Subject: Test rover for wire-mesh tyres

We are a soil-mechanics research group and need one four-wheeled test rover on woven wire-mesh tyres, to measure how they pull and climb in dry planetary soil simulant. Our own technicians and students will assemble, rearrange and repair it. Please keep parts and outside work to about 90,000 euros, without our labour.

The tyres must be about 820 mm across and 230 mm wide, to match our soil-bin data. Empty, the rover may weigh up to 300 kg, and it must carry 240 kg of ballast. We need each wheel's torque on its own. We want to move the wheels along the vehicle and add a third pair later.

Our soil bed tilts to 20 degrees. The rover must have the torque to climb it laden, hold there when stopped, and reach 0.15 m/s. In pull tests it works briefly against a cable with 2,350 N; the cable ends in a 12 mm pin about 300 mm above the soil. Our load-cell meter, with a 114 x 42 mm face and 183 mm deep, rides along.

A camera bridge leaves 1.0 m above the bed. Steering 20 degrees each way is enough there. On the flat floor beside it the rover must turn on the spot, and height is free. It leaves the lab through a 1.4 m door with its wheels straight.

It should run two hours on its own 24 V supply. A button on the vehicle and a radio must each stop it, while the data logger keeps running. The simulant is fine and abrasive and gets into everything.

**Design reasoning**

**What the bed and the cable ask of a wheel**

1. **Load cases.** Laden, the rover weighs 480 kg x 9.81 = 4,709 N, a mean of 1,177 N per tyre.
   - A 20 degree slope asks 4,709 x sin 20 / 4 x 0.409 m = 165 N m per wheel, before the soil's drag.
   - The cable pull asks 2,350 / 4 x 0.409 = 240 N m, briefly.
   - The cable, 0.3 m up, also shifts 2,350 x 0.3 / 1.2 = 588 N to the rear axle, so a rear tyre carries about 1,470 N if the ballast is placed so that both axles share the weight evenly. This sizes the load path.

**Turning on the spot without ploughing the bed**

2. **Every wheel steers.** Skid steering is cheaper. But at 1,000 mm track and 1,200 mm wheelbase, side drag acts at a 600 mm lever against thrust at 500 mm, so the rover would turn only with its wheels spinning. Steering the front wheels alone would need atan(1,200 / 400) = 72 degrees of lock to turn it about its rear axle.

3. **57 degrees of lock.** With kingpins 400 mm from the centreline, a spot turn needs atan(600 / 400) = 56.3 degrees. A 1,400 mm wheelbase would need 60.3 degrees, where the tyre all but touches the frame. Limit switches act at 58.5 degrees and a hardened pin at 60.

4. **A central spine.** At 57 degrees the carcass reaches to 400 + 100 cos 57 - 293 sin 57 - 114 = 95 mm from the centreline. Two side rails would stand in its way. A 152.4 mm square tube leaves about 15 mm once the tread is counted.

**Wheels that can be moved**

5. **Seven stations, four like modules.** A welded chassis would fix the wheelbase. Instead the spine repeats one hole pattern at 0, ±300, ±600 and ±885 mm. Six M6 screws and two dowels hold each module. The worst tyre load gives 1,470 x 0.424 m = 623 N m at the spine's face, or about 1.7 kN in each of the two hardest-pulled screws. A hard side push on the tyre can add 360 N m, for 2.7 kN. The 9.5 mm wall takes their threads directly.

6. **Bracket and arms.** Each bracket is laser-cut 6061 plate, TIG welded. Its cheeks slant inward by 25 degrees to clear the tyre. Screw and pin holes are drilled after welding, and 0.5 mm shims fit the steering housing between the gussets. Two 25 mm milled arms hold the knuckle in spherical plain bearings, which tolerate the arms' bending.

**Torque at 5 rpm inside a rim**

7. **Wheel drive.** A strain wave unit of 100 to 1 alone would need 240 / (100 x 0.63) = 3.8 N m from the motor. With a 5 to 1 planetary stage before it, a 70 mm frameless motor of 0.75 N m gives 0.75 x 500 x 0.63 = 236 N m, with 480 N m peak. The reducer is rated 265 N m. Its output face lies in the tyre's mid-plane, so its own bearing carries the wheel. At 30 degrees/s the rover does 0.52 x 0.409 = 0.21 m/s. A spring-applied brake holds 0.5 x 500 = 250 N m.

8. **Steering drive beside the spine.** A reducer above the kingpin would leave no room in the rim for its 168 mm gearmotor. So the drive sits inboard and turns the knuckle through a parallelogram link.
   - Scrubbing a locked wheel, with friction taken as 0.6 and a mean lever of 0.13 m, needs 0.6 x 1,470 x 0.13 = 115 N m.
   - The drive gives 0.6 x 2.9 x 160 x 0.58 = 161 N m; its reducer is rated 178 N m.
   - At full lock the link's lever shrinks to 88 cos 57 = 48 mm. The 240 N m peak then puts 5 kN into the link.

**A mesh that carries double its empty load**

9. **Wire.** Each tyre has 192 passes each way of 1.6 mm spring steel. Wire of 1.0 mm with the same cover needs 1.6 times as many passes, yet is 1.6^4 / 1.6 = 4 times softer. The laden sag, estimated at 32 to 37 mm, would then exceed the 75 mm or so down to the stop frame. Four passes are folded from one wire, which leaves fewer loose ends. The titanium stop frame catches overloads, and 96 riveted titanium strips spread the load on the soil.

10. **Rim.** Rim halves, discs and clamp rings are spun from 5052 sheet. Spinning needs only formers; cast wheels would need patterns and much machining for four pieces.

**A box too low to turn and too high for the bridge**

11. **A lifting box.** Batteries and computer sit over the rear axle. Low, the lid is 898 mm up and passes the bridge, but the rear tyres would meet the box at 26 degrees. Raised 130 mm it clears them, but stands 1,028 mm high. So it slides on four posts, borne by a gas spring and locked by an index plunger. With the box low, a second pair of switches stops each rear wheel at 22 degrees.

12. **Supply and stop.** Two 12.8 V, 100 Ah batteries hold 2,560 Wh. Either stop opens two contactors and sets all eight brakes. The computer is fed ahead of the contactors and keeps logging. The rack holds twelve controllers: eight in use, four for a third pair.

13. **Cables and dust.** The wheel motors' leads run inside the spine, out through each bracket, and loop to keyed plugs on the knuckle with slack for steering. Shaft seals guard the kingpins, an O-ring the motor cover, a guard the steering gears, and filter mats the box vents.

**Making one rover**

- Sawn and drilled: spine, rails, post bars.
- Laser-cut: bracket plates, rack plate, deck; folded and welded: box and lid.
- Milled or turned: arms, knuckles, housings, shafts.
- Printed in nylon: gear guards and vents.
- Bought: reducers, motors, brakes, bearings, sensors, controllers, batteries.

**Order of assembly and service**

1. Weld the stop frame, lay the clamp rings on it, weave the mesh round both, rivet the tread from inside, then fit rims, disc and hub.
2. Build each wheel drive in its knuckle and each steering drive on its housing, which then goes into its bracket.
3. Fit the rack to the spine, and screw on the brackets while a straight driver reaches their screws.
4. Add arms, knuckles, kingpins, link and switches.
5. Fit posts, box and harness; test stops and switches.
6. Bolt on the wheels, eight M8 screws each. For service, a wheel comes off by these, and the gear guard drops and slides out sideways with the module in place.

**Check against the brief**

- Tyre 820 x 230 mm: met, about 818 x 228.
- Empty mass 300 kg: met on the 240 kg budget; a detailed estimate is nearer 260 kg, which would raise the slope's torque to 172 N m. To be weighed.
- Ballast 240 kg: met by the rails and spine, which is bent to 2,350 x 1,200 / 4 / 243,600 = 2.9 MPa; tyre life is to be tested. Estimated wire stress is 1,100 to 1,300 MPa laden, so fatigue is the main risk; the wire's grade and its life at that stress are to be settled before release.
- Torque for 20 degrees: met for the slope itself, 236 against 165 N m. The 64 to 71 N m left must cover the soil's drag, which is to be tested. Whether the tyres grip is the experiment, but the slope asks 4,709 x sin 20 = 1,610 N, above the 1,400 N expected of them in loose sand.
- Holding there: met by the brakes, 250 against 165 N m. Whether locked tyres hold 1,610 N in loose sand must be worked out before release; if not, they need a deeper tread, as the climb would.
- Speed: met, 0.21 against 0.15 m/s.
- Pull 2,350 N: met by the drives, for short pulls only; 240 N m is just above the continuous rating. In loose sand the tyres are expected to slip at about 1,400 N, so the full pull is missed there. At that grip it would take 480 x 2,350 / 1,400 = 806 kg, against 540 kg allowed; may the full pull be made on firm floor? The metal tread must first be shown to reach a friction of 2,350 / 4,709 = 0.5 there.
- Cable pin and meter: met; a 12.5 mm hole, and the meter on the spine's nose. The hole is 299 mm up on unloaded tyres but about 265 mm laden: may the cable end there, or must the hitch be shorter?
- Torque per wheel: to be tested. It is read from motor current, so reducer friction needs calibrating.
- Movable wheels, third pair: met, but with pairs 885 mm apart only 67 mm separates the tyres, and 885 - 2 x (√(100² + 293²) + 116) = 34 mm at the worst steering angles. On six wheels a spot turn free of scrub would ask atan(885 / 400) = 65.7 degrees of the end pairs. At 57 they still turn the rover: their kingpins are √(400² + 885²) = 971 mm from its centre, so side drag has a lever of 971 x sin 8.7 = 147 mm against thrust at 971 x cos 8.7 + 100 = 1,060 mm. At an end station two of a module's screws are M6 x 30, which reach 12 mm into the end plug in place of the plug's own; the eight needed aren't in the model yet. The meter is taped under a strap that is screwed to the spine's top, as a cable tie through the side cable holes would bar the front station. Where a moved module's three leads fall short, longer ones are made up, by up to the distance moved, with the same keyed plugs. A rear module's height switch then needs as much more lead to the terminals in its junction box; without it the wheel stops at 22 degrees even with the box raised. Six wheels at rated power draw 52 x 6 / 4 = 78 A, so the 80 A main fuse must be sized again for them.
- Bridge 1.0 m: met, 898 mm. Steering there: met, 22 degrees at the rear against 20.
- Spot turn: met with the box raised, free of scrub at 1,200 mm wheelbase and with some scrub when pairs stand at the end stations. At the hard stop the tyre clears by only 3 to 4 mm; I have to set the module's give under load against that before release.
- Door 1.4 m: met, about 1,230 mm.
- Two hours: narrowly missed at full rated power, 2,560 / (1,250 + 80) = 1.9 h with computer, brakes and coils on. Met in ordinary use: climbing laden at 0.15 m/s takes under half that power, before the soil's drag. May that use count? If not, batteries of at least 2 x 1,330 = 2,660 Wh are needed.
- Stops and dust sealing: to be tested. The controllers, with their fans, and the fuse block stand open on the rack; a cover with filtered air, and boots for the links' rod ends, aren't in the model yet and must be added first.
- 90,000 euros: not costed; quotes must be gathered and added up before ordering. Four like modules, bought reducers, plate work and the absence of moulds serve it.

I have altered nothing in the model below for the question of the pull. I need its answer before I release it, as the full pull in sand would take a heavier rover on stiffer tyres.

design.py (build123d, millimetres) builds the pieces and their assembly, and ends with product, the parts list, where each made piece names the folder of its shop programs. Its other words: bodies: what moves as one, the first standing still; joins: how the copies of a body hold; joints: a tree, each at 0 in the pose drawn; loops: pins that close a linkage; couples: gears, screws, belts and cables; rolls: how it runs on the floor; cables: drawn only; order: each copy with the way it comes from, and how far; show: about six seconds of the product at work; along: threaded on before the wire is fixed; carries: the load of its use; yearly: how many are made in a year; spec: the ratings, loads, sizes and flows of such a product; drives: what moves each axis; tools: tool points with their payload. Part 1 of 4:

FILE: design.py
"""Four-wheeled tyre test rover: a square spine, four like wheel modules that drive and steer, wire-mesh tyres."""

import functools
import math

from build123d import *


# Vehicle: x along the axles, y along the spine (the meter's end, the front, is -y), z up
TRACK, WHEELBASE, AXLE_Z = 1000, 1200, 409
KINGPIN_X = 400
STEER_LOCK, STEER_TRIP, STEER_STOP = 57, 58.5, 60  # turning on the spot takes 56.3 degrees; then come the limit switch and the stop pin
LOW_BOX_TRIP = 22  # with the box low, the rear wheels are switched off here; the tyre would meet it at 26

# Screws, by thread: clearance hole, pitch, socket head's diameter, key, button head's diameter and height, nut across flats and high
CLEAR = {3: 3.4, 4: 4.5, 5: 5.5, 6: 6.6, 8: 9, 10: 10.5}
PITCH = {3: 0.5, 4: 0.7, 5: 0.8, 6: 1, 8: 1.25, 10: 1.5, 12: 1.75}
HEAD = {3: 5.5, 4: 7, 5: 8.5, 6: 10, 8: 13, 10: 16}
KEY = {3: 2.5, 4: 3, 5: 4, 6: 5, 8: 6, 10: 8}
BUTTON = {3: (5.7, 1.65), 4: (7.6, 2.2), 5: (9.5, 2.75), 6: (10.5, 3.3), 8: (14, 4.4)}
NUT = {3: (5.5, 2.4), 4: (7, 3.2), 5: (8, 4.7), 6: (10, 5.2), 8: (13, 6.8), 10: (16, 8.4)}
WASHER = (20, 10.5, 2)  # M10
TIGHT = 0.02  # a dowel's hole is so much under size, a ball bearing's seat half of it
UP = (Align.CENTER, Align.CENTER, Align.MIN)
DOWN = (Align.CENTER, Align.CENTER, Align.MAX)
FLIP = Rot(180, 0, 0)

# Tyre and rim: z along the axle from the tyre's mid-plane, outward
CROWN_CENTRE, CROWN_R = 293, 114  # the carcass's outside: an arc over the crown,
WALL_R, LIP_ANGLE = 85, 45  # a tighter one down the wall, then straight along the rim's lip
LIP_EDGE, LIP_SCREW, WIRE_END, CLAMP_END = 9, 21, 35.5, 35  # measured down that straight
WIRE, FOLD_R = 1.6, 3
CRIMP, CRIMP_R = 1.95, 12  # every crossing lies in a bend: the crimp's height and radius
WIRES, PASSES, MESH_ROWS = 192, 4, 33  # passes each way, passes to a folded wire, and rows of crossings from the crown to each edge
WEAVE = 2
MESH_T = 3.7  # over the crimps
WIRE_SWEEP, TRELLIS = 30, 608  # degrees round the wheel from crown to lip screw; the wire's slant is asin(radius / TRELLIS)
TREADS, TREAD_W, TREAD_T, TREAD_R = 48, 22, 0.5, 4  # strips a side
TREAD_SPAN, TREAD_SIDE = (-74, 66), 1.3  # from the middle rivet: its two ends, and its centre line
TREAD_ROLL, TREAD_SKEW, TREAD_TIP = 132, 28, 0.3  # rolled about a skew axis, so that it lies on the carcass
TREAD_MESHES = (1, 7, 13)  # the openings, counted from the crown, that take its rivets
TREAD_RIVET, TREAD_SPACER, TREAD_GRIP = 4, 7.5, 4.3  # the grip takes the mesh and its curve under the head
RIM_T, BARREL_R, RIM_HOLE_R, RIM_BEND = 2, 203, 181, 4
RIM_BOLTS, RIM_BOLT_R = 32, 192
CLAMP_HOLE = 5.5  # the clamp ring floats on its M4 screws, which draw it onto the mesh
STRAPS, STRAP_W, STRAP_T = 24, 25, 2.5  # the stop frame inside the mesh; it bears 4 kN
STOP_R, STOP_W, STOP_H, STOP_T, STOP_VENT = 324, 50, 20, 1.5, 3
DISC_T, DISC_R, DISC_CONE, DISC_RISE = 4, 198.5, (104, 180), 9
HUB_D, HUB_BOLTS, HUB_BOLT_R, HUB_RING_D, HUB_RING_T = 162, 8, 89, 198, 6

# Spine: 6 inch square tube, with a pattern of holes at each station that a module can take
SPINE, SPINE_L = 152.4, 2006
SPINE_WALL = 9.5
STATIONS = (-885, -600, -300, 0, 300, 600, 885)
INNER_COLUMN, OUTER_COLUMN, ROW = 30, 90, 57
CABLE_HOLE, CABLE_ROW = 40, 31
TOP_PORTS = ((24, -675), (42, -200), (0, 420), (0, 800))  # where the harness enters the spine
TOP_PORT = 35
RAIL, RAIL_X, RAIL_SCREWS, RAIL_THREADS = (30, 320, 30), 55, (-145, -50, 50, 145), (-100, 0, 100)  # ballast is bolted to two rails, M12, and the harness runs between them
PLUG, PLUG_L, PLUG_HOLES, PLUG_BOLTS = SPINE - 2 * SPINE_WALL - 0.4, 40, (55, 54), 30
PLUG_POCKET, PLUG_FLOOR, PLUG_TAP = 84, 12, 18
HITCH_T, HITCH_DROP, HITCH_REACH, HITCH_BEND, HITCH_PIN, HITCH_EYE = 10, 110, 75, 15, 12.5, 20  # laden, it clears a slope of 29 degrees

# Module, as on the right side: x outward from the spine's centre, z from the axle; those on the left are turned about
BRACKET_L, BACK_T, FLANGE_T, CHEEK_T = 300, 8, 10, 6
BACK_X = SPINE / 2 + BACK_T
FLANGE_Z = 76
CHEEK_TOP, CHEEK_FOOT, CHEEK_SKEW = 44, 26, 25  # its widths; cheeks and flanges slant inward, to clear the tyre at the stop
FLANGE_REACH, BOTTOM_REACH, BOTTOM_NOTCH = 164, 117, 106
CHEEK_HOLES = ((38, 22), (8, 18), (-21, 15), (-48, 8))  # height and diameter
SCALLOP, SNIPE = 9, 16  # they break the welds beside the heads of the station screws
GUSSET_T, GUSSET_REACH, GUSSET_PORT, GUSSET_KNEE = 8, 204, (104, 36, 22), (120, -44)  # the lowered gear guard passes under the knee
ARM_T, UPPER_ARM_Z, ARM_TIP_R, ARM_ROOT_R = 25, 90, 36, 16
ARM_BOLT_X, ARM_BOLT_Y = (101, 146), 103
ARM_THROAT = (190, 74, 26)  # the opening between its legs: depth, half width, corner
ARM_WINDOW = ((292, 25), (334, 17))
CONE_WASHER, ARM_SPACER_D = (22, 16, 4), 30

# Steering drive
STEER_X, STEER_SEAT = 235, 15  # the crank's axis, and the height of the reducer's flange
STEER_UNIT = dict(od=147, flange=11, pcd=132, body=115, depth=32.5, out=25, low=39.5, bore=36, shaft=44, face=97, face_pcd=72, screw=5, end=54, end_pcd=45, ratio=160)
HOUSING_HALF, HOUSING_R, HOUSING_BACK, HOUSING_T, HOUSING_CORNER = 74, 77, 108, 35, 8
HOUSING_SCREWS = [(x, z) for x in (133, 190) for z in (7, -8)]
HOUSING_DOWELS, HOUSING_DOWEL, DOWEL_DEPTH = ((121, 0), (170, 3)), (8, 20), 14  # spring pins, in holes drilled through gusset and housing together
SHIM, SHIM_X = (88, 32, 0.5), 156  # one each side of the housing, picked to suit the bracket as welded
GUSSET_Y = HOUSING_HALF + SHIM[2]
GUARD_SCREWS = [(x, side * y) for x, y in ((114, 46), (178, 68)) for side in (1, -1)]
GUARD_H, GUARD_WALL, GUARD_ACCESS = 29, 2.5, 10
GUARD_DROP, GUARD_SHIFT = 25.5, 16  # so far down and outward, it comes out sideways
MODULE, GEAR_TEETH, PINION_TEETH, BACKLASH = 1.25, 116, 40, 0.08
GEAR_W, GEAR_WEB, GEAR_RIM_R, PINION_W, PINION_HUB = 10, 4.5, 64, 12, (20, 9)
GEAR_CENTRES = MODULE * (GEAR_TEETH + PINION_TEETH) / 2
CAN_ANGLES = (174, 206.5)  # gearmotor and brake column, round the gear
CAN_FLOOR, CAN_HEAD, CAN_PILOT, CAN_PILOT_H, CAN_PCD, CAN_SHAFT = 8, 4.2, 25, 2.5, 32, 32
CAN_RECESS, CAN_HOLE = 2.8, 14
GEARMOTOR_D, GEARMOTOR_L, COLUMN_D, COLUMN_L = 42, 168, 46, 133
BRAKE_D, BRAKE_L, BRAKE_PCD = 46, 27, 40
BRAKE_CAP, BRAKE_CAP_END, BRAKE_CAP_LAP, BRAKE_LEAD = (51, 57), 2, 22, (-12, 9)  # it shuts the sand out of the brake
BRAKE_CAP_SCREW, BRAKE_SEAL_Z, BRAKE_GROOVE = 18, 13, (43.7, 2)  # under the column's top
JUNCTION, JUNCTION_AT, JUNCTION_PITCH = (24, 50, 24), (98, 42), 38
JUNCTION_SCREWS = [(JUNCTION_AT[0], JUNCTION_AT[1] + side * JUNCTION_PITCH / 2) for side in (1, -1)]
CRANK_R, CRANK_T, CRANK_D, CRANK_TIP_R, PILOT_H = 88, 12, 105, 16, 2.5
LINK_Z, BALL_W, LINK_SPACER_D, ROD_END_L, LINK_ROD = 70, 14, 30, 43, 110  # the link lies 25 low, to pass under the upper arm
LINK_SPIGOT, LINK_SEAT, LINK_BOLTS, LINK_THREAD = (16, 7), 7.2, (60, 65), 26  # the spacers stand in bored seats, on the plain shanks of bolts with nuts

# Bridge over the crank, with the limit switches
BRIDGE_X, BRIDGE, BRIDGE_WINDOW, BRIDGE_SCREW_Y, BRIDGE_HEAD = 253, (25, 140, 45), (100, 30, 9), 60, 7
SMALL_PIN, SMALL_PIN_HOLE, BRIDGE_PINS = (3, 10), 6, ((8.5, 60), (8.5, -60))  # spring pins locate bridge, flag post and flag
SWITCH_Y, SWITCH_L, SWITCH_GAP = 10, 50, 1  # the switches are screwed into the bridge, and locked by a nut
FLAG_R, FLAG_T, FLAG_Z, FLAG_POST_D, FLAG_PIN_R = 49, 2, 118, 25, 9
FLAG_LEAD = 2.5  # a switch trips when the flag's edge is so far short of its axis, and the edges stand back by as much
FLAG_EDGE = STEER_TRIP + math.degrees(math.atan2(SWITCH_Y, BRIDGE_X - STEER_X))  # from +x
LOW_BOX_SWITCH_Y = round((BRIDGE_X - STEER_X) * math.tan(math.radians(FLAG_EDGE - LOW_BOX_TRIP)), 1)  # a second pair, on the modules under the box
SWITCH_HOLES = [(0, side * y) for y in (SWITCH_Y, LOW_BOX_SWITCH_Y) for side in (1, -1)]

# Knuckle: origin where the kingpin meets the axle
KNUCKLE_X, KNUCKLE_HALF, KNUCKLE_Z, TOWER_HALF, TOWER_Z, STEER_ARM_T = (-33, 21), 50, (-70, 52), 21, 84, 20
KINGPIN_D, KINGPIN_SEAT, KINGPIN_COLLAR, KINGPIN_JOURNAL = 20, 28, (24, 13.5), 19
PIVOT_OD, PIVOT_W, PIVOT_RING, PIVOT_SPHERE = 35, 16, 12, 29  # spherical plain bearing GE 20: the upper arm bends 0.2 degrees under load
SEAL_OD, SEAL_W, CLIP_GROOVE = 32, 4, (19, 1.3)  # shaft seal 24 x 32 x 4, whose lip stays on the collar as the lower kingpin floats, and circlip DIN 471
CAP_D, CAP_T, CAP_PCD = 70, 10, 59
MAGNET, MAGNET_HOLDER, CAP_WINDOW = (6, 3), (10, 5.5, 4), (14, 1)  # the magnet stands 3.5 clear of the steel and 2 under the sensor, which gets 55 mT
STOP_PIN_R, STOP_PIN_D, STOP_PIN_L, STOP_PIN_TOP, STOP_RELIEF = 44, 12, 40, -61, (13, 11)

# Wheel drive
DRIVE_UNIT = dict(od=175, flange=14, pcd=158, body=140, depth=40, out=30, low=48, bore=46, shaft=55, face=118, face_pcd=88, screw=6, end=64, end_pcd=55, ratio=100)
DRIVE_BACK = KINGPIN_X + KNUCKLE_X[1] - TRACK / 2  # where the drive housing meets the knuckle
DRIVE_OD, DRIVE_FLANGE, DRIVE_FLOOR, DRIVE_SPIGOT, DRIVE_SCREW_R = 148, 14, 8, (65, 9), 46
DRIVE_PIN = HOUSING_DOWEL  # two spring pins take the wheel's torque into the knuckle
MOTOR_BORE, PLANETARY_L, PLANETARY_RATIO, SPACER_L, STACK_L = 70, 20, 5, 6, 10
PLANETARY_Z = KNUCKLE_X[0] - KNUCKLE_X[1] + DRIVE_SPIGOT[1]  # from here on, z runs inboard from the knuckle's back
STATOR_Z = PLANETARY_Z + PLANETARY_L + SPACER_L
COUPLING_D, COUPLING_T, COUPLING_HUB, COUPLING_BORE, KEYWAY = 63, 4, 4, 14, (5, 2.3)
CROSS_D, CROSS_BORE, CROSS_T, CROSS_PLAY, DOG = 44, 20, 6, 0.1, (8, 15, 5)  # Oldham coupling: the dogs' width, inner radius and height
DOG_HUB_L, PLANETARY_SHAFT, SHAFT_WASHER = 9.5, 30, (20, 5.3, 1.5)
SHIELD_D, SHIELD_T, SHIELD_PILOT, COVER_SCREW_R, LEAD_HOLE = 92, 6, 2, 40, (27.5, 7)
WAVE_WASHER = (21.6, 17.8, 0.3, 1.2)  # it takes up the rotor's end play
COVER_BORE, COVER_L, COVER_END, COVER_CHAMFER, COVER_GRIP, COVER_GROOVE = 64, 40, 2.5, 12, 21, 1.15
LEAD_TURN = -135  # the shield's lead hole lies toward the socket
KEY_TURN = 180 - LEAD_TURN  # the same line, seen from outboard
SOCKET_AT, SOCKET_HOLE, SOCKET_SCREW = (-22, -24), (16, 36), 15  # on the knuckle's side, over a hole to the end windings
SOCKET, SOCKET_FLANGE, SOCKET_PITCH = (44, 20, 22), (22, 38, 3), 22
SPIGOT, CABLE_PLUG = (16, 8), (19, 40)  # round connectors with a key and a locking ring M16 x 0.75
OUTPUT_D, OUTPUT_T, OUTPUT_BOSS, OUTPUT_NOSE = 126, 8, (76, 18), (30, 38)

# Hub
HUB_BACK, HUB_FACE, HUB_WEB, HUB_BOSS_R, HUB_RIM_R, HUB_RIB = 5, 40, 24, 36, 73, 6
HUB_SCREW_R, HUB_COUNTERBORE = 26, 8.5
HUB_DOWEL, HUB_DOWEL_R, HUB_DOWEL_HOLE = (8, 20), 30, (8.1, 11)  # two dowels drive the hub
DISC_SEAT = RIM_T + DISC_RISE

# Controller rack: z from the spine's top
RACK_Y, RACK_H, RACK_T = (-585, -230), 375, 6
CONTROLLERS = [(-410 + 103 * column, 140 + 66 * row) for column in (-1, 0, 1) for row in range(4)]
CONTROLLER, CONTROLLER_HOLES, FAN_RISE = (80, 56, 18), (33, 21), 36
EAR_T = 3  # the feet of the bought cases
FUSE_BLOCK, FUSE_AT = (170, 44, 24), (-430, 72)
RADIO, RADIO_AT, AERIAL = (70, 60, 30), (-540, 325), (9, 85)
FOOT, FOOT_L, FOOT_PITCH = (40, 5), 300, 120

# Meter
METER, METER_CORNER, METER_Y, BEZEL = (108, 177, 40), 3, -954, (114, 6, 42)
METER_STRAP, METER_STRAP_Y, METER_SCREW = (20, 2, 17), -865, 63.5  # screwed to the spine's top, so that a module can take this station

# Electronics box: origin under the middle of its floor
BOX, BOX_Y, BOX_Z, SHEET_T, SHEET_R = (600, 400, 197), 610, 668, 2, 2
LID_H, LID_GAP, LID_SQUEEZE, LID_OPEN = 30, 3, 1.2, 110
HINGE_X, HINGE, HINGE_HOLES, CLINCH_HOLE = (-248, 0, 248), (34, 40, 1.5), (9, 13), 5.4
HINGE_AXIS = 4  # off the wall
CORNER_GAP = 0.2  # the walls lap at the corners, which are welded
BAND, BAND_GAP = (3, 10), 38  # round the rim, broken at the hinges; band and ribs are strips on the sheet
RIBS, RIB, RIB_PITCH, RIB_Z = 4, 3, 10, (25, 148)
FRONT_SCREWS, SIDE_SCREWS = ((-264, 160), (-180, 160)), ((-120, 45), (-120, 178))
CATCH_X, CATCH, CATCH_PIVOT, CATCH_OPEN = HINGE_X[::2], (36, 18), (-30, 5), 30
VENT, VENT_AT, VENT_SLATS, FAN, FAN_HOLES, FAN_PORT = (148, 20), (195, 78), 15, (120, 25), 105, 116
FILTER_T = 15  # a mat behind the slats of each vent
FRONT_GLANDS = ((-126, 166), (126, 166))
FLOOR_GLANDS, STOP_AT, RESET_AT, ISOLATOR_AT = ((0, -165), (0, 165)), (260, 110), (208, 110), (155, 110)
POST_D, POST_X, POST_Y, POST_LIFT = 20, 50, 140, 130  # 130 higher, the box clears the rear tyres at full lock
POST_L = BOX_Z - AXLE_Z + SPINE / 2 - SPINE_WALL  # with the box low, the posts stand on the spine's floor
POST_BAR, POST_BAR_SCREW, POST_BUSH = (148, 40, 60), 22, (23, 20.1, 20)
STRUT, STRUT_ROD, STRUT_HOLE = (18, 170), 8, 12  # a gas spring bears the box's 330 N, and its stroke is the upper stop
PLUNGER_THREAD, PLUNGER_PIN, PLUNGER_TRAVEL, PLUNGER_HEX, PLUNGER_KNOB = (12, 20), 6, 6, (14, 7), (25, 24)  # it locks the box at either height
HEIGHT_SWITCH_L = 35
DECK, BATTERY, BATTERY_POSTS, BATTERY_GAP, STRAP = (570, 300, 6), (138, 229, 208), (35, 90, 5), 30, (40, 3, 26)  # in the box
LINER, PAD = (3, 2), (40, 4.5, 3)  # foam round the batteries, free and squeezed; under the strap: width, free and squeezed
COMPUTER, CONVERTER, SAFETY_RELAY = ((100, 150, 50), (-234, -60)), ((100, 60, 30), (-232, 95)), ((100, 23, 110), (234, -118))
MAIN_FUSE, LOGIC_FUSE = ((90, 30, 30), (236, 27)), ((20, 40, 25), (170, -70))
CONTACTORS = [((45, 60, 60), (x, 103)) for x in (195, 255)]
CONTACTOR_POLES = {"main": (11, -10), "coil": (15, 22), "mirror": (5, 22)}  # a pair of each, right and left
RELAY_POLES = ("A1", "A2", "13", "14", "S33", "S34", "S11", "S12", "S21", "S22")
BOARD, BOARD_AT, BOARD_HOLES, BOARD_LIFT = (90, 70, 1.6), (236, -46), (80, 60), 10
BOARD_TERMINALS, BOARD_ROW = {name: 11.5 * k - 26 for k, name in enumerate(("supply", "fan", "relay supply", "relay contacts", "contactors", "brake bus"))}, 28


def polar(radius, count, start=0):
    return [(radius * math.cos(a), radius * math.sin(a)) for a in (math.radians(start + 360 * k / count) for k in range(count))]


def grid(x, y):
    return [(x, y), (-x, y), (-x, -y), (x, -y)]


def turned(*outline):
    """A section of (radius, z) points, to be revolved about z."""
    with BuildSketch(Plane.XZ) as section:
        Polygon(*outline, align=None)
    return section.sketch


def tapped(d, depth):
    """For CounterBoreHole: a thread so deep, and its core hole two pitches deeper."""
    return (d - PITCH[d]) / 2, d / 2, depth, depth + 2 * PITCH[d]


def flatted(d):
    """A shaft's section with its flat toward +x: 7 across on 8, 5.5 on 6."""
    with BuildSketch() as section:
        Circle(d / 2)
        with Locations((d / 2 - (1 if d > 7 else 0.5), 0)):
            Rectangle(d, d, align=(Align.MIN, Align.CENTER), mode=Mode.SUBTRACT)
    return section.sketch


def teeth(count):
    """Involute teeth of 20 degrees, with a gap on +x."""
    pitch = MODULE * count / 2
    base, root, tip = pitch * math.cos(math.radians(20)), pitch - 1.25 * MODULE, pitch + MODULE

    def flank(r, side, k):
        involute = [math.tan(a) - a for a in (math.radians(20), math.acos(min(base / r, 1)))]
        angle = 2 * math.pi * (k + 0.5) / count + side * ((math.pi * MODULE / 2 - BACKLASH) / (2 * pitch) + involute[0] - involute[1])
        return r * math.cos(angle), r * math.sin(angle)

    with BuildSketch() as section:
        with BuildLine():
            for k in range(count):
                for side in (-1, 1):
                    ThreePointArc(*(flank(r, side, k) for r in (root, pitch, tip)))
                Line(flank(tip, -1, k), flank(tip, 1, k))
                Line(flank(root, 1, k), flank(root, -1, k + 1))
        make_face()
    return section.sketch


# ---- Standard parts
@functools.cache
def cap_screw(d, length):
    with BuildPart() as screw:
        Cylinder(HEAD[d] / 2, d, align=UP)
        Cylinder(d / 2, length, align=DOWN)
        with BuildSketch(Plane.XY.offset(d)):
            RegularPolygon(KEY[d] / 2, 6, major_radius=False)
        extrude(amount=-d / 2, mode=Mode.SUBTRACT)
    return screw.part


@functools.cache
def button_screw(d, length):
    across, high = BUTTON[d]
    with BuildPart() as screw:
        revolve(turned((0, -length), (d / 2, -length), (d / 2, 0), (across / 2, 0), (across / 2, 0.15 * high), (0.4 * across, 0.6 * high), (0.42 * d, high), (0, high)), Axis.Z)
        with BuildSketch(Plane.XY.offset(high)):
            RegularPolygon(0.3 * d, 6, major_radius=False)
        extrude(amount=-0.6 * high, mode=Mode.SUBTRACT)
    return screw.part


@functools.cache
def nut(d):
    with BuildPart() as part:
        with BuildSketch():
            RegularPolygon(NUT[d][0] / 2, 6, major_radius=False)
            Circle(d / 2, mode=Mode.SUBTRACT)
        extrude(amount=NUT[d][1])
    return part.part


@functools.cache
def countersunk_screw(d, length):
    with BuildPart() as screw:
        revolve(turned((0, -length), (d / 2, -length), (d / 2, -0.62 * d), (1.12 * d, 0), (0, 0)), Axis.Z)
        with BuildSketch():
            RegularPolygon(d / 3, 6, major_radius=False)
        extrude(amount=-0.4 * d, mode=Mode.SUBTRACT)
    return screw.part


@functools.cache
def hex_bolt(length, thread=None):
    """Above a thread that is shorter than the bolt, the shank is plain."""
    with BuildPart() as bolt:
        with BuildSketch():
            RegularPolygon(NUT[10][0] / 2, 6, major_radius=False)
        extrude(amount=6.4)
        Cylinder(4.97, length, align=DOWN)
        with Locations((0, 0, -length)):
            Cylinder(5, thread or length, align=UP)
    return bolt.part


def set_screw(d, length):
    with BuildPart() as screw:
        Cylinder(d / 2, length, align=DOWN)
        chamfer(screw.edges().sort_by(Axis.Z)[0], 0.45)
        with BuildSketch():
            RegularPolygon(d / 4, 6, major_radius=False)
        extrude(amount=-d / 2, mode=Mode.SUBTRACT)
    return screw.part


def tapping_screw(length):
    with BuildPart() as screw:
        revolve(turned((0, -length), (1.95, 3 - length), (1.95, 0), (3.75, 0), (3.75, 1.7), (2.4, 2.8), (0, 2.8)), Axis.Z)
    return screw.part


def thin_nut(d, across, high):
    with BuildPart() as part:
        with BuildSketch():
            RegularPolygon(across / 2, 6, major_radius=False)
            Circle(d / 2, mode=Mode.SUBTRACT)
        extrude(amount=high)
    return part.part


def sleeve(outside, bore, length):
    """Pins, spacers, magnets and bearing rings, standing on z = 0."""
    with BuildPart() as part:
        Cylinder(outside / 2, length, align=UP)
        if bore:
            Hole(bore / 2)
    return part.part


def dowel(d, length, pull=0):
    """Standing on z = 0; a pull dowel is drawn out by the thread in its top."""
    with BuildPart() as pin:
        Cylinder(d / 2, length, align=UP)
        chamfer(pin.edges().filter_by(GeomType.CIRCLE), 0.5)
        if pull:
            with Locations((0, 0, length)):
                Hole((pull - PITCH[pull]) / 2, 2 * pull)
    return pin.part


def spring_pin(d, length):
    """Slotted, heavy duty, as fitted; standing on z = 0."""
    with BuildPart() as pin:
        Cylinder(d / 2, length, align=UP)
        chamfer(pin.edges().filter_by(GeomType.CIRCLE), d / 10)
        Hole(0.31 * d)
        Box(d / 8, d, length, align=(Align.CENTER, Align.MIN, Align.MIN), mode=Mode.SUBTRACT)
    return pin.part


def clinch_nut():
    with BuildPart() as part:
        revolve(turned((2, -0.9), (2.7, -0.9), (2.7, 0), (3.95, 0), (3.95, 2), (2, 2)), Axis.Z)
    return part.part


def gland(d, across, bore):
    """Cable gland, its thread pointing to -z."""
    with BuildPart() as part:
        revolve(turned((bore / 2, -8), (d / 2, -8), (d / 2, 6), (across / 2, 6), (across / 2, 17), (d / 2, 22), (bore / 2, 22)), Axis.Z)
        with BuildSketch():
            RegularPolygon(across / 2, 6, major_radius=False)
            Circle(bore / 2, mode=Mode.SUBTRACT)
        extrude(amount=3.5)
    return part.part


def o_ring(bore, cord):
    with BuildPart() as ring:
        Torus((bore + cord) / 2, cord / 2)
    return ring.part


def make_kingpin_seal():
    """Shaft seal with a dust lip, as free; its air side on z = 0."""
    lip, r = KINGPIN_COLLAR[0] / 2 - 0.25, SEAL_OD / 2 + 0.1
    with BuildPart() as seal:
        revolve(turned((r - 0.6, 0), (r, 0.6), (r, SEAL_W - 0.6), (r - 0.6, SEAL_W), (14.8, SEAL_W), (14.8, 1.8), (13.4, 1.8), (13.5, SEAL_W - 0.2), (13, SEAL_W - 0.2),
                       (lip, SEAL_W - 1.2), (12.9, 1.5), (lip + 0.15, 0.6), (13, 0)), Axis.Z)
    return seal.part


def make_pivot_outer_ring():
    with BuildPart() as ring:
        Cylinder(PIVOT_OD / 2, PIVOT_RING)
        chamfer(ring.edges().filter_by(GeomType.CIRCLE), 0.5)
        Sphere(PIVOT_SPHERE / 2 + 0.03, mode=Mode.SUBTRACT)
    return ring.part


def make_pivot_inner_ring():
    with BuildPart() as ring:
        Sphere(PIVOT_SPHERE / 2)
        Box(PIVOT_OD, PIVOT_OD, PIVOT_W, mode=Mode.INTERSECT)
        Hole(KINGPIN_D / 2)
    return ring.part


def make_circlip():
    """As it sits in its groove; the gap looks toward -y."""
    r = CLIP_GROOVE[0] / 2
    with BuildPart() as clip:
        with BuildSketch():
            with Locations((0, 0.5)):
                Circle(r + 2.1)
            with Locations((0, -r / 2)):
                Rectangle(11.6, r, align=(Align.CENTER, Align.MAX))
            Circle(r + 4, mode=Mode.INTERSECT)
            Circle(r, mode=Mode.SUBTRACT)
            Rectangle(3.6, 2 * r, align=(Align.CENTER, Align.MAX), mode=Mode.SUBTRACT)
            with Locations((-3.8, -r - 1.4), (3.8, -r - 1.4)):
                Circle(1, mode=Mode.SUBTRACT)
        extrude(amount=1.2)
    return clip.part


def make_wave_washer():
    """At its working height; free, it is 2.1 high."""
    outside, bore, thick, high = WAVE_WASHER
    wave = (high - thick) / 2
    rims = [Edge.make_spline([(x, y, wave + wave * math.cos(k * math.pi / 6)) for k, (x, y) in enumerate(polar(d / 2, 36))], periodic=True) for d in (bore, outside)]
    with BuildPart() as washer:
        extrude(Face.make_surface_from_curves(*rims), thick, dir=(0, 0, 1))
    return washer.part


def grommet(hole, wall):
    """It lines a cable's hole; the wall's outer face is z = 0."""
    r, bore, lip = hole / 2, hole / 2 - 3, 2.2
    with BuildPart() as ring:
        revolve(turned((bore, lip), (r + 2, lip), (r + 3, 0), (r, 0), (r, -wall), (r + 2, -wall), (r, -wall - lip), (bore, -wall - lip)), Axis.Z)
    return ring.part


def make_link_rod():
    with BuildPart() as rod:
        Cylinder(5, LINK_ROD, align=DOWN)
    return rod.part


def make_rod_end():
    """Female M10; the ball's bore runs along z and the shank along +x."""
    with BuildPart() as body:
        Cylinder(14, 10.5)
        chamfer(body.edges().filter_by(GeomType.CIRCLE), 1.5)
        with BuildSketch(Plane.YZ.offset(ROD_END_L)):
            Circle(7.5)
        extrude(amount=11.5 - ROD_END_L)
        with BuildSketch(Plane.YZ.offset(ROD_END_L)):
            RegularPolygon(8.5, 6, major_radius=False)
        extrude(amount=-6.5)
        with Locations(Plane.YZ.offset(ROD_END_L).location):
            Hole(5, 20)
        Sphere(9.56, mode=Mode.SUBTRACT)
    return body.part


def make_rod_end_ball():
    with BuildPart() as ball:
        Sphere(9.52)
        Box(20, 20, BALL_W, mode=Mode.INTERSECT)
        Hole(5)
    return ball.part


# ---- Drive units as sold
def reducer_case(u):
    """Hollow strain wave unit: its flange seats on z = 0, the output looks up and the input down."""
    with BuildPart() as case:
        with Locations((0, 0, -u["depth"])):
            Cylinder(u["body"] / 2 - 0.015, u["depth"] + u["out"] - 3, align=UP)
        chamfer(case.edges().filter_by(GeomType.CIRCLE), 0.8)
        Cylinder(u["od"] / 2, u["flange"], align=UP)
        with PolarLocations(u["pcd"] / 2, 12):
            Cylinder(CLEAR[u["screw"]] / 2, u["flange"], align=UP, mode=Mode.SUBTRACT)
        with Locations((0, 0, 2)):
            Cylinder(u["face"] / 2 + 0.1, u["out"], align=UP, mode=Mode.SUBTRACT)
        Hole(u["shaft"] / 2 + 0.1)
    return case.part


def reducer_output(u):
    with BuildPart() as disc:
        with Locations((0, 0, 2.1)):
            Cylinder(u["face"] / 2 - 0.015, u["out"] - 2.1, align=UP)
        chamfer(disc.edges().filter_by(GeomType.CIRCLE), 0.5)
        with Locations((0, 0, u["out"])):
            with PolarLocations(u["face_pcd"] / 2, 12):
                Hole(u["screw"] / 2, 2 * u["screw"])
        Hole(u["shaft"] / 2 + 0.1)
    return disc.part


def reducer_input(u):
    with BuildPart() as shaft:
        with Locations((0, 0, -u["low"])):
            Cylinder(u["shaft"] / 2, u["low"] + u["out"] - 1, align=UP)
            Cylinder(u["end"] / 2 - 0.015, u["low"] - u["depth"] - 0.2, align=UP)
            with PolarLocations(u["end_pcd"] / 2, 6):
                Cylinder(2, 6.6, align=UP, mode=Mode.SUBTRACT)
        Hole(u["bore"] / 2)
    return shaft.part


def make_planetary_ring():
    """Flat planetary stage: output at z = 0, with a seat for the motor's bearing in its back."""
    with BuildPart() as ring:
        r = MOTOR_BORE / 2 - 0.015
        revolve(turned((7.1, 0), (r - 0.5, 0), (r, 0.5), (r, PLANETARY_L), (11, PLANETARY_L), (11, 13), (9.5, 13), (9.5, 12), (30, 12), (30, 1.5), (7.1, 1.5)), Axis.Z)
    return ring.part


def make_planetary_carrier():
    with BuildPart() as carrier:
        r, end = COUPLING_BORE / 2 - 0.01, -PLANETARY_SHAFT
        revolve(turned((0, end + 12), (2.5, end + 12), (2.5, end), (r - 0.5, end), (r, end + 0.5), (r, 1.7), (28, 1.7), (28, 4), (0, 4)), Axis.Z)
        with Locations((0, 0, 4)):
            with PolarLocations(18.75, 3):
                Cylinder(11.1, 7.8, align=UP)
        with BuildSketch(Plane.YZ.offset(r + 2)):  # its parallel key
            with Locations((0, end + 8)):
                SlotOverall(14, 4.96, rotation=90)
        extrude(amount=-5)
    return carrier.part


def make_planetary_sun():
    with BuildPart() as sun:
        with BuildSketch(Plane.XY.offset(4.3)):
            Circle(7.5)
            add(flatted(8), mode=Mode.SUBTRACT)
        extrude(amount=7.5)
    return sun.part


def stator_slots():
    with BuildSketch() as slots:
        with PolarLocations(29.5, 18):
            Rectangle(4.6, 5)
    return slots.sketch


def make_stator_stack():
    with BuildPart() as stack:
        with BuildSketch():
            Circle(MOTOR_BORE / 2 - 0.025)
            Circle(25.5, mode=Mode.SUBTRACT)
            add(stator_slots(), mode=Mode.SUBTRACT)
        extrude(amount=STACK_L)
    return stack.part


def make_stator_windings():
    with BuildPart() as windings:
        for start, way in ((0, -1), (STACK_L, 1)):
            revolve(turned(*((r, start + way * z) for r, z in ((26.8, 0), (32.5, 0), (32.5, 3.5), (31, 5), (28.3, 5), (26.8, 3.5)))), Axis.Z)
        extrude(stator_slots(), STACK_L)
    return windings.part


def make_motor_rotor():
    with BuildPart() as rotor:
        with BuildSketch(Plane.XY.offset(-2)):
            Circle(24.9)
            Circle(20, mode=Mode.SUBTRACT)
            with PolarLocations(24.9, 20):
                Rectangle(5, 0.5, mode=Mode.SUBTRACT)  # between the magnets
        extrude(amount=STACK_L + 4)
    return rotor.part


def make_brake_body():
    """Flange, sleeves, armature and coil; the disc lies between flange and armature."""
    with BuildPart() as body:
        r = BRAKE_D / 2
        revolve(turned((5.75, 0), (r, 0), (r, 2), (5.75, 2)), Axis.Z)
        revolve(turned((5.75, 6), (r - 0.5, 6), (r - 0.5, 8.5), (r, 8.5), (r, BRAKE_L - 0.5), (r - 0.5, BRAKE_L), (5.75, BRAKE_L)), Axis.Z)
        with PolarLocations(BRAKE_PCD / 2, 3):
            Cylinder(2.4, 7, align=UP)
            Cylinder(1.6, BRAKE_L, align=UP, mode=Mode.SUBTRACT)
    return body.part


def make_brake_disc():
    with BuildPart() as disc:
        revolve(turned((0, 2.05), (16.5, 2.05), (16.5, 5.96), (5.25, 5.96), (5.25, 10), (0, 10)), Axis.Z)
        extrude(flatted(6), 10, mode=Mode.SUBTRACT)
    return disc.part


def make_encoder_body():
    """It sits on the brake's back, under the same three screws."""
    with BuildPart() as body:
        revolve(turned((3.5, 0), (BRAKE_D / 2, 0), (BRAKE_D / 2, 1.5), (15, 1.5), (15, 7.5), (0, 7.5), (0, 6), (7.5, 6), (7.5, 1.5), (3.5, 1.5)), Axis.Z)
        with PolarLocations(BRAKE_PCD / 2, 3):
            Hole(1.6)
    return body.part


def make_encoder_magnet():
    with BuildPart() as magnet:
        with BuildSketch(Plane.XY.offset(1.8)):
            Circle(7)
            add(flatted(6), mode=Mode.SUBTRACT)
        extrude(amount=3.9)
    return magnet.part


def make_gearmotor():
    """Its face on z = 0, its shaft toward -z; gearhead, motor and encoder above."""
    r, pilot = GEARMOTOR_D / 2, CAN_PILOT / 2 - 0.02
    with BuildPart() as motor:
        revolve(turned((4.05, -CAN_PILOT_H), (pilot, -CAN_PILOT_H), (pilot, 0), (r, 0), (r, 40), (r - 0.4, 40), (r - 0.4, 41), (r, 41), (r, GEARMOTOR_L - 2),
                       (r - 2, GEARMOTOR_L), (0, GEARMOTOR_L), (0, 20.1), (4.05, 20.1)), Axis.Z)
        with PolarLocations(CAN_PCD / 2, 4, 45):
            Cylinder(2, 8, align=UP, mode=Mode.SUBTRACT)
    return motor.part


def make_gearmotor_shaft():
    with BuildPart() as shaft:
        with Locations((0, 0, 20)):
            Cylinder(3.99, 20 + CAN_SHAFT, align=DOWN)
        with Locations((3, 0, -CAN_SHAFT)):
            Box(2, 8, 16, align=(Align.MIN, Align.CENTER, Align.MIN), mode=Mode.SUBTRACT)
    return shaft.part


def make_limit_switch():
    """Its sensing face on z = 0."""
    with BuildPart() as switch:
        revolve(turned((0, 0), (4, 0), (4, SWITCH_L), (2.5, SWITCH_L), (2, SWITCH_L + 6), (0, SWITCH_L + 6)), Axis.Z)
    return switch.part


def make_angle_sensor():
    with BuildPart() as sensor:
        with BuildSketch():
            SlotCenterToCenter(CAP_PCD, 11)
            Circle(20)
            with Locations((CAP_PCD / 2, 0), (-CAP_PCD / 2, 0)):
                Circle(CLEAR[5] / 2, mode=Mode.SUBTRACT)
        extrude(amount=3)
        Cylinder(17, 9, align=UP)
        chamfer(sensor.edges().group_by(Axis.Z)[-1], 1)
    return sensor.part


MOTOR_SPIGOTS = [Pos(side * SOCKET_PITCH / 2, SOCKET[1] / 2, SOCKET_FLANGE[2] + SOCKET[2] / 2) * Rot(-90, 0, 0) for side in (-1, 1)]
JUNCTION_SPIGOT = Pos(0, -JUNCTION[1] / 2, JUNCTION[2] / 2) * Rot(90, 0, 0)


def socket_spigot():
    with BuildPart() as spigot:
        Cylinder(SPIGOT[0] / 2, SPIGOT[1], align=UP)
        Hole(SPIGOT[0] / 2 - 1.5)
        with Locations((SPIGOT[0] / 2 - 1.8, 0)):
            Box(1.6, 1.6, SPIGOT[1], align=UP)  # its key
    return spigot.part


def make_motor_socket():
    """Angled twin socket, for power and for signals; its flange lies on z = 0."""
    with BuildPart() as socket:
        Box(*SOCKET_FLANGE, align=UP)
        with Locations((0, 0, SOCKET_FLANGE[2])):
            Box(*SOCKET, align=UP)
        fillet(socket.edges().filter_by(Axis.Y).group_by(Axis.Z)[-1], 8)
        with Locations(*MOTOR_SPIGOTS):
            add(socket_spigot())
        with PolarLocations(SOCKET_SCREW, 2, 90):
            Cylinder(CLEAR[3] / 2, SOCKET_FLANGE[2], align=UP, mode=Mode.SUBTRACT)
    return socket.part


def make_junction_box():
    """The leads of a module's steering end on its terminals; its socket looks toward -y."""
    with BuildPart() as case:
        Box(*JUNCTION, align=UP)
        fillet(case.edges().filter_by(Axis.Z), 3)
        with Locations(JUNCTION_SPIGOT):
            add(socket_spigot())
        with PolarLocations(JUNCTION_PITCH / 2, 2, 90):
            Hole(CLEAR[4] / 2)
    return case.part


def make_cable_plug():
    """Its locking ring stands 1 clear of z = 0."""
    (across, long), (thread, deep) = CABLE_PLUG, SPIGOT
    r = across / 2
    with BuildPart() as plug:
        revolve(turned((0, deep), (thread / 2, deep), (thread / 2, 1), (r, 1), (r, 14), (r - 1, 15), (r - 1, long - 12), (r, long - 11), (r, long - 3), (r - 3, long), (0, long)), Axis.Z)
    return plug.part


# ---- Wheel
WALL_TOP = CROWN_R * math.pi / 2
WALL_FOOT = WALL_TOP + WALL_R * math.radians(LIP_ANGLE)


def carcass(s, depth=0):
    """Radius and z on the tyre's section, s from the crown along the mesh and depth under its outside."""
    if abs(s) <= WALL_TOP:
        return CROWN_CENTRE + (CROWN_R - depth) * math.cos(s / CROWN_R), (CROWN_R - depth) * math.sin(s / CROWN_R)
    turn, run = (min(abs(s), WALL_FOOT) - WALL_TOP) / WALL_R, max(abs(s) - WALL_FOOT, 0)
    r = CROWN_CENTRE - (WALL_R - depth) * math.sin(turn) - run * math.cos(turn)
    return r, math.copysign(CROWN_R - WALL_R + (WALL_R - depth) * math.cos(turn) - run * math.sin(turn), s)


def lip(run, depth):
    return carcass(WALL_FOOT + run, depth)


def wire_turn(s):
    """Degrees that a wire has gone round the wheel, s from the crown."""
    def trellis(to):
        return sum(to / math.sqrt(TRELLIS ** 2 - carcass(to * (k + 0.5) / 200)[0] ** 2) for k in range(200))
    return WIRE_SWEEP * trellis(s) / trellis(WALL_FOOT + LIP_SCREW)


@functools.cache
def mesh_row(row):
    """How far from the crown a row of crossings lies."""
    s = 50 * row
    for _ in range(12 * bool(row)):
        s = math.copysign(min(abs(s), 2 * WALL_TOP), row)
        s *= row * 180 / WIRES / wire_turn(s)
    return s


def on_carcass(s, depth, degrees):
    r, z = carcass(s, depth)
    return Vector(r, 0, z).rotate(Axis.Z, degrees)


def wire_corners(hand):
    """The corners of a wire that runs to and fro between the lips: over and under the wires of the other hand, and folded at each edge."""
    for k in range(PASSES):
        way, start = hand * (-1) ** k, (k + 0.5 - PASSES / 2) * 360 / WIRES
        fold = way * (WALL_FOOT + WIRE_END + 1.1 * (-1) ** k)  # passes are long and short in turn, so that each fold is square
        rows = [way * row for row in range(-MESH_ROWS, MESH_ROWS + 1)]
        for s, row in ((-fold, rows[0]), *((mesh_row(row), row) for row in rows), (fold, rows[-1])):
            yield on_carcass(s, (MESH_T - hand * (-1) ** (row // WEAVE) * CRIMP) / 2, start + hand * wire_turn(s))


def wire_bends(hand):
    """The wire's two ends, and between them the start, corner, end and radius of each bend."""
    corners, bends = list(wire_corners(hand)), []
    for a, b, c in zip(corners, corners[1:], corners[2:]):
        u, v = (b - a).normalized(), (c - b).normalized()
        radius = FOLD_R if u.get_angle(v) > 45 else CRIMP_R
        leg = radius * math.tan(math.acos(u.dot(v)) / 2)
        bends.append((b - u * leg, b, b + v * leg, radius))
    return corners[0], bends, corners[-1]


def mesh_wire(hand):
    first, bends, last = wire_bends(hand)
    with BuildPart() as wire:
        with BuildLine() as path:
            here = first
            for start, corner, end, radius in bends:
                if radius == FOLD_R:
                    Line(here, start)
                    here = TangentArc(start, end, tangent=corner - start) @ 1
                else:
                    here = Line(here, corner) @ 1
            Line(here, last)
        start, corner, end, _ = bends[0]
        with BuildSketch(Plane(first, x_dir=(corner - start).cross(end - corner), z_dir=start - first)):
            RegularPolygon(WIRE / 2, 6, major_radius=False)
        sweep(path=path.line, transition=Transition.RIGHT, clean=False)
    return wire.part


def make_outer_wire():
    return mesh_wire(1)


def make_inner_wire():
    return mesh_wire(-1)


@functools.cache
def tread_seat(hand):
    """The plane of a tread strip on the carcass, and its three rivets' places in that plane."""
    spots = []
    for mesh in TREAD_MESHES:
        angle, s = mesh * 180 / WIRES, 50
        for _ in range(6):
            s *= angle / wire_turn(s)
        spots.append((on_carcass(hand * s, 0, angle), on_carcass(hand * s, -1, angle)))
    middle, normal, along = spots[1][0], spots[1][1] - spots[1][0], spots[2][0] - spots[0][0]
    seat = Plane(Plane(middle, x_dir=along - normal * along.dot(normal), z_dir=normal).location * Rot(0, -TREAD_TIP, 0))
    roll = Plane((0, 0, -TREAD_ROLL), x_dir=(0, 0, 1), z_dir=Vector(0, 1, 0).rotate(Axis.Z, hand * TREAD_SKEW))
    rivets = []
    for spot, _ in spots:
        p = roll.to_local_coords(seat.to_local_coords(spot))
        rivets.append(roll.location * Pos(0, 0, p.Z) * Rot(0, 0, math.degrees(math.atan2(p.Y, p.X))) * Pos(TREAD_ROLL + TREAD_T, 0, 0) * Rot(0, 90, 0))
    return seat, roll, rivets


def tread_strip(hand):
    _, roll, rivets = tread_seat(hand)
    with BuildPart() as strip:
        with BuildSketch(Plane.XY.offset(2)):
            with Locations((sum(TREAD_SPAN) / 2, hand * TREAD_SIDE)):
                RectangleRounded(TREAD_SPAN[1] - TREAD_SPAN[0], TREAD_W, TREAD_R)
        extrude(amount=-30)
        with BuildSketch(roll):
            with Locations(Rot(0, 0, 180)):
                Circle(TREAD_ROLL + TREAD_T)
                Circle(TREAD_ROLL, mode=Mode.SUBTRACT)
        extrude(amount=100, both=True, mode=Mode.INTERSECT)
        with Locations(*rivets):
            Cylinder(TREAD_RIVET / 2 + 0.1, 4, mode=Mode.SUBTRACT)
    return strip.part


def make_right_tread():
    return tread_strip(1)


def make_left_tread():
    return tread_strip(-1)


def make_tread_rivet():
    """Shoulder rivet as set: its shoulder is the spacer in the mesh, and its wide head lies behind the wires."""
    under, shank = -TREAD_T - 0.03, TREAD_RIVET / 2
    with BuildPart() as rivet:
        revolve(turned((0, 1.2), (2.5, 1.2), (4, 0), (shank, 0), (shank, under - 0.05), (TREAD_SPACER / 2, under - 0.05), (TREAD_SPACER / 2, under - TREAD_GRIP),
                       (6.5, under - TREAD_GRIP), (6.5, under - TREAD_GRIP - 0.8), (0, under - TREAD_GRIP - 0.8)), Axis.Z)
    return rivet.part


def lip_screws(count=STRAPS):
    """On the lip's outer face, each pointing out of it."""
    r, z = lip(LIP_SCREW, -RIM_T)
    return [Rot(0, 0, 360 * k / count) * Pos(r, 0, z) * Rot(0, -LIP_ANGLE, 0) for k in range(count)]


def rim_line(depth):
    """Flange, barrel and lip, depth into the sheet from the face that is seen."""
    r, z = lip(LIP_EDGE, depth - RIM_T)
    return [(RIM_HOLE_R, RIM_T - depth), (BARREL_R + depth, RIM_T - depth), (BARREL_R + depth, z - (r - BARREL_R - depth) * math.tan(math.radians(LIP_ANGLE))), (r, z)]


def make_rim_half():
    seen, hidden = rim_line(0), rim_line(RIM_T)
    with BuildPart() as rim:
        with BuildSketch(Plane.XZ) as section:
            Polygon(*hidden, *reversed(seen), align=None)
            for corner, radius in ((seen[1], RIM_BEND), (hidden[1], RIM_BEND + RIM_T), (seen[2], RIM_BEND + RIM_T), (hidden[2], RIM_BEND)):
                fillet(section.vertices().sort_by_distance(corner)[0], radius)
        revolve(axis=Axis.Z)
        with PolarLocations(RIM_BOLT_R, RIM_BOLTS):
            Cylinder(CLEAR[5] / 2, 3 * RIM_T, mode=Mode.SUBTRACT)
        with Locations(*lip_screws()):
            Cylinder(CLEAR[4] / 2, 3 * RIM_T, mode=Mode.SUBTRACT)
    return rim.part


def make_clamp_ring():
    with BuildPart() as ring:
        r, z = lip(CLAMP_END, MESH_T)
        revolve(turned((r, z), (r, z - RIM_T), (r + 0.4 * RIM_T, z - 0.95 * RIM_T), lip(CLAMP_END, MESH_T + RIM_T), lip(LIP_EDGE - 1, MESH_T + RIM_T), lip(LIP_EDGE - 1, MESH_T)), Axis.Z)
        with Locations(*lip_screws()):
            Cylinder(CLAMP_HOLE / 2, 20, mode=Mode.SUBTRACT)
    return ring.part


def strap_line():
    """The strap's outside, up to its middle: the foot's end, the foot's top, the bow's radius, and where the bow ends."""
    foot, knee = lip(CLAMP_END, MESH_T + RIM_T), lip(LIP_EDGE - 1, MESH_T + RIM_T)
    top = math.sqrt((STOP_R - STOP_H) ** 2 - (STRAP_W / 2) ** 2)
    bow = (top - knee[0]) / (1 + math.sin(math.radians(LIP_ANGLE)))
    return foot, knee, bow, (top, knee[1] - bow * math.cos(math.radians(LIP_ANGLE)))


def make_stop_strap():
    foot, knee, bow, (top, shoulder) = strap_line()
    with BuildPart() as strap:
        with BuildSketch(Plane.XZ):
            with BuildLine():
                for depth in (0, STRAP_T):
                    leg = Line(lip(CLAMP_END, MESH_T + RIM_T + depth), lip(LIP_EDGE - 1, MESH_T + RIM_T + depth))
                    TangentArc(leg @ 1, (top - depth, shoulder), tangent=leg % 1)
                    Line((top - depth, shoulder), (top - depth, 0))
                Line(foot, leg @ 0)
                Line((top, 0), (top - STRAP_T, 0))
            make_face()
            mirror(about=Plane.XZ)
        extrude(amount=STRAP_W / 2, both=True)
        with Locations(lip_screws()[0], FLIP * lip_screws()[0]):
            Cylinder(2, 24, mode=Mode.SUBTRACT)
    return strap.part


def make_stop_ring():
    with BuildPart() as ring:
        with BuildSketch(Plane.XZ):
            with Locations((STOP_R - STOP_H / 2, 0)):
                Rectangle(STOP_H, STOP_W)
                Rectangle(STOP_H - 2 * STOP_T, STOP_W - 2 * STOP_T, mode=Mode.SUBTRACT)
        revolve(axis=Axis.Z)
        with Locations(Rot(0, 0, 180 / STRAPS) * Pos(STOP_R - STOP_H, 0) * Rot(0, 90, 0)):
            Cylinder(STOP_VENT / 2, 3 * STOP_T, mode=Mode.SUBTRACT)  # lets the air out as the tube is welded shut
    return ring.part


def disc_line(depth):
    """From the centre hole outward, depth into the sheet from its inboard face."""
    slip = depth * math.tan(math.atan2(DISC_RISE, DISC_CONE[1] - DISC_CONE[0]) / 2)
    z = RIM_T + depth
    return [(HUB_D / 2 + 0.2, z + DISC_RISE), (DISC_CONE[0] + slip, z + DISC_RISE), (DISC_CONE[1] + slip, z), (DISC_R, z)]

def make_wheel_disc():
    with BuildPart() as disc:
        revolve(turned(*disc_line(0), *reversed(disc_line(DISC_T))), Axis.Z)
        with PolarLocations(RIM_BOLT_R, RIM_BOLTS):
            Hole(CLEAR[5] / 2)
        with PolarLocations(HUB_BOLT_R, HUB_BOLTS):
            Hole(CLEAR[8] / 2)
        with PolarLocations(HUB_BOLT_R, HUB_BOLTS, 180 / HUB_BOLTS):
            Hole(CLEAR[5] / 2)
    return disc.part


def make_hub_ring():
    with BuildPart() as ring:
        with BuildSketch():
            Circle(HUB_RING_D / 2)
            Circle(HUB_D / 2 + 0.2, mode=Mode.SUBTRACT)
        extrude(amount=HUB_RING_T)
        with PolarLocations(HUB_BOLT_R, HUB_BOLTS):
            Hole(CLEAR[8] / 2)
        with PolarLocations(HUB_BOLT_R, HUB_BOLTS, 180 / HUB_BOLTS):
            Hole(CLEAR[5] / 2)
    return ring.part


def hub_section():
    r, relief, bore = HUB_D / 2, OUTPUT_D / 2 + 2, OUTPUT_NOSE[0] / 2
    return [(bore, HUB_FACE), (r - 1, HUB_FACE), (r, HUB_FACE - 1), (r, DISC_SEAT), (HUB_RING_D / 2, DISC_SEAT), (HUB_RING_D / 2, HUB_BACK),
            (relief, HUB_BACK), (relief, OUTPUT_BOSS[1]), (bore + 0.5, OUTPUT_BOSS[1]), (bore, OUTPUT_BOSS[1] + 0.5)]


def hub_pockets():
    with BuildSketch() as pockets:
        Circle(HUB_RIM_R)
        Circle(HUB_BOSS_R, mode=Mode.SUBTRACT)
        with PolarLocations(HUB_RIM_R / 2, HUB_BOLTS):
            Rectangle(HUB_RIM_R + 2, HUB_RIB, mode=Mode.SUBTRACT)
        fillet(pockets.vertices(), 4.5)
    return pockets.sketch


def make_hub():
    with BuildPart() as hub:
        revolve(turned(*hub_section()), Axis.Z)
        extrude(Pos(0, 0, HUB_WEB) * hub_pockets(), HUB_FACE, dir=(0, 0, 1), mode=Mode.SUBTRACT)
        with Locations((0, 0, HUB_FACE)):
            with PolarLocations(HUB_SCREW_R, 8):
                CounterBoreHole(CLEAR[8] / 2, 7, HUB_COUNTERBORE)
        with Locations((0, 0, OUTPUT_BOSS[1])):
            with PolarLocations(HUB_DOWEL_R, 2, 22.5):
                Cylinder(HUB_DOWEL_HOLE[0] / 2, HUB_DOWEL_HOLE[1], align=UP, mode=Mode.SUBTRACT)
        with PolarLocations(HUB_BOLT_R, HUB_BOLTS):
            Hole(CLEAR[8] / 2)
        with PolarLocations(HUB_BOLT_R, HUB_BOLTS, 180 / HUB_BOLTS):
            Hole(2.5)
    return hub.part


# ---- Wheel drive
def output_section():
    r, pilot, (boss, seat), (nose, end) = OUTPUT_D / 2, DRIVE_UNIT["face"] / 2, OUTPUT_BOSS, OUTPUT_NOSE
    return [(0, end), (nose / 2 - 1, end), (nose / 2 - 0.015, end - 1), (nose / 2 - 0.015, seat), (boss / 2, seat), (boss / 2, OUTPUT_T), (r, OUTPUT_T), (r, -PILOT_H),
            (pilot + 0.5, -PILOT_H), (pilot, 0.5 - PILOT_H), (pilot, 0), (0, 0)]


def make_output_shaft():
    with BuildPart() as shaft:
        revolve(turned(*output_section()), Axis.Z)
        with PolarLocations(DRIVE_UNIT["face_pcd"] / 2, 12):
            Hole(CLEAR[6] / 2)
        with PolarLocations(HUB_SCREW_R, 8):
            Hole(4)
        with PolarLocations(HUB_DOWEL_R, 2, 22.5):
            Hole((HUB_DOWEL[0] - TIGHT) / 2)
    return shaft.part


def drive_housing_section():
    """z = 0 lies on the knuckle."""
    top, bore, spigot = -DRIVE_UNIT["out"] - DRIVE_BACK, DRIVE_UNIT["body"] / 2, MOTOR_BORE / 2 - 0.015
    return [(DRIVE_SPIGOT[0] / 2, DRIVE_FLOOR), (bore, DRIVE_FLOOR), (bore, top - 1), (bore + 1, top), (DRIVE_UNIT["od"] / 2, top), (DRIVE_UNIT["od"] / 2, top - DRIVE_FLANGE),
            (DRIVE_OD / 2, top - DRIVE_FLANGE), (DRIVE_OD / 2, 1), (DRIVE_OD / 2 - 1, 0), (spigot, 0), (spigot, 0.5 - DRIVE_SPIGOT[1]), (spigot - 0.5, -DRIVE_SPIGOT[1]),
            (DRIVE_SPIGOT[0] / 2, -DRIVE_SPIGOT[1])]


def make_drive_housing():
    with BuildPart() as housing:
        revolve(turned(*drive_housing_section()), Axis.Z)
        with PolarLocations(DRIVE_UNIT["pcd"] / 2, 12):
            Hole(3)
        with Locations((0, 0, DRIVE_FLOOR)):
            with PolarLocations(DRIVE_SCREW_R, 8, 22.5):
                CounterSinkHole(CLEAR[6] / 2, 6.8, DRIVE_FLOOR + 1, 90)
            with PolarLocations(DRIVE_SCREW_R, 2, 45):
                Hole(DRIVE_PIN[0] / 2, DRIVE_FLOOR + 1)
    return housing.part


def dogs(angle):
    with BuildSketch() as pair:
        with PolarLocations(DOG[1], 2, angle):
            Rectangle(CROSS_D / 2, DOG[0], align=(Align.MIN, Align.CENTER))
        Circle(CROSS_D / 2, mode=Mode.INTERSECT)
    return pair.sketch


def coupling_section(dog=0):
    """z = 0 lies on the reducer's input end."""
    hub, bore, top = DRIVE_UNIT["bore"] / 2 - 0.015, CROSS_BORE / 2, COUPLING_HUB + dog
    return [(bore, top), (CROSS_D / 2, top), (CROSS_D / 2, COUPLING_HUB - 0.2), (hub, COUPLING_HUB - 1.2), (hub, 0), (COUPLING_D / 2, 0), (COUPLING_D / 2, -COUPLING_T), (bore, -COUPLING_T)]


def make_coupling():
    with BuildPart() as coupling:
        revolve(turned(*coupling_section()), Axis.Z)
        extrude(dogs(0), COUPLING_HUB + DOG[2], dir=(0, 0, 1))
        with PolarLocations(DRIVE_UNIT["end_pcd"] / 2, 6):
            Hole(CLEAR[4] / 2)
    return coupling.part


def cross_slots():
    with BuildSketch() as slots:
        with PolarLocations(DOG[1] - 2.4, 4):
            RectangleRounded(CROSS_D / 2 - DOG[1] + 5, DOG[0] + CROSS_PLAY, 2.1, align=(Align.MIN, Align.CENTER))
    return slots.sketch


def make_cross_plate():
    """It slides on both pairs of dogs, in grease, and so lets the two shafts lie 0.3 out of line."""
    with BuildPart() as plate:
        add(sleeve(CROSS_D, CROSS_BORE, CROSS_T))
        extrude(cross_slots(), CROSS_T, dir=(0, 0, 1), mode=Mode.SUBTRACT)
    return plate.part


def dog_hub_section(dog=0):
    bore, r = COUPLING_BORE / 2, CROSS_D / 2
    return [(bore + 0.8, DOG_HUB_L + dog), (r, DOG_HUB_L + dog), (r, 0), (bore, 0), (bore, DOG_HUB_L - 1), (bore + 0.8, DOG_HUB_L - 0.2)]


def make_dog_hub():
    with BuildPart() as hub:
        revolve(turned(*dog_hub_section()), Axis.Z)
        extrude(dogs(90), DOG_HUB_L + DOG[2], dir=(0, 0, 1))
        Box(COUPLING_BORE / 2 + KEYWAY[1], KEYWAY[0], DOG_HUB_L, align=(Align.MIN, Align.CENTER, Align.MIN), mode=Mode.SUBTRACT)  # keyway, DIN 6885
    return hub.part


STATOR_SPACER = (MOTOR_BORE - 0.1, MOTOR_BORE - 3, SPACER_L)


def make_stator_spacer():
    return sleeve(*STATOR_SPACER)


ROTOR_ENDS = (PLANETARY_Z + 4.5, SHIELD_T + SHIELD_PILOT + BRAKE_L + 5.5)
ROTOR_FLATS = ((3, ROTOR_ENDS[0], PLANETARY_Z + 12.5), (2.5, SHIELD_T + SHIELD_PILOT, ROTOR_ENDS[1]))  # for the sun, and for brake and encoder


def rotor_section():
    front, seat, (nose, tail) = PLANETARY_Z + PLANETARY_L, STATOR_Z - 2, ROTOR_ENDS
    return [(0, tail), (2.6, tail), (2.99, tail - 0.4), (2.99, 5.5), (3.6, 5.5), (4, 5.1), (4, -SHIELD_PILOT), (6, -SHIELD_PILOT), (6, seat + STACK_L + 4), (19.5, seat + STACK_L + 4),
            (19.98, seat + STACK_L + 3.5), (19.98, seat), (21.5, seat), (21.5, seat - 2), (6, seat - 2), (6, front), (4, front), (4, nose + 0.4), (3.6, nose), (0, nose)]


def make_rotor_shaft():
    with BuildPart() as shaft:
        revolve(turned(*rotor_section()), Axis.Z)
        for x, start, end in ROTOR_FLATS:
            with Locations((x - 0.02, 0, start)):
                Box(2, 10, end - start, align=(Align.MIN, Align.CENTER, Align.MIN), mode=Mode.SUBTRACT)
    return shaft.part


def shield_section():
    front, back, top = MOTOR_BORE / 2 - 0.015, COVER_BORE / 2 - 0.03, SHIELD_T + SHIELD_PILOT
    seat = 7 + WAVE_WASHER[3] - SHIELD_PILOT
    return [(8.5, top), (back - 0.5, top), (back, top - 0.5), (back, SHIELD_T), (SHIELD_D / 2, SHIELD_T), (SHIELD_D / 2, 0), (front, 0), (front, 0.5 - SHIELD_PILOT),
            (front - 0.5, -SHIELD_PILOT), (11.4, -SHIELD_PILOT), (11, 0.4 - SHIELD_PILOT), (11, seat), (8.5, seat)]


def make_end_shield():
    with BuildPart() as shield:
        revolve(turned(*shield_section()), Axis.Z)
        with PolarLocations(COVER_SCREW_R, 4, 45):
            Hole(CLEAR[4] / 2)
        with PolarLocations(BRAKE_PCD / 2, 3, 60):
            Hole(1.5)
        with Locations((LEAD_HOLE[0], 0)):
            Hole(LEAD_HOLE[1] / 2)
    return shield.part


def cover_section():
    r, bore = SHIELD_D / 2, COVER_BORE / 2
    return [(0, COVER_L), (r - COVER_CHAMFER, COVER_L), (r, COVER_L - COVER_CHAMFER), (r, 0), (35, 0), (35, COVER_GROOVE), (bore, COVER_GROOVE), (bore, COVER_L - COVER_END), (0, COVER_L - COVER_END)]
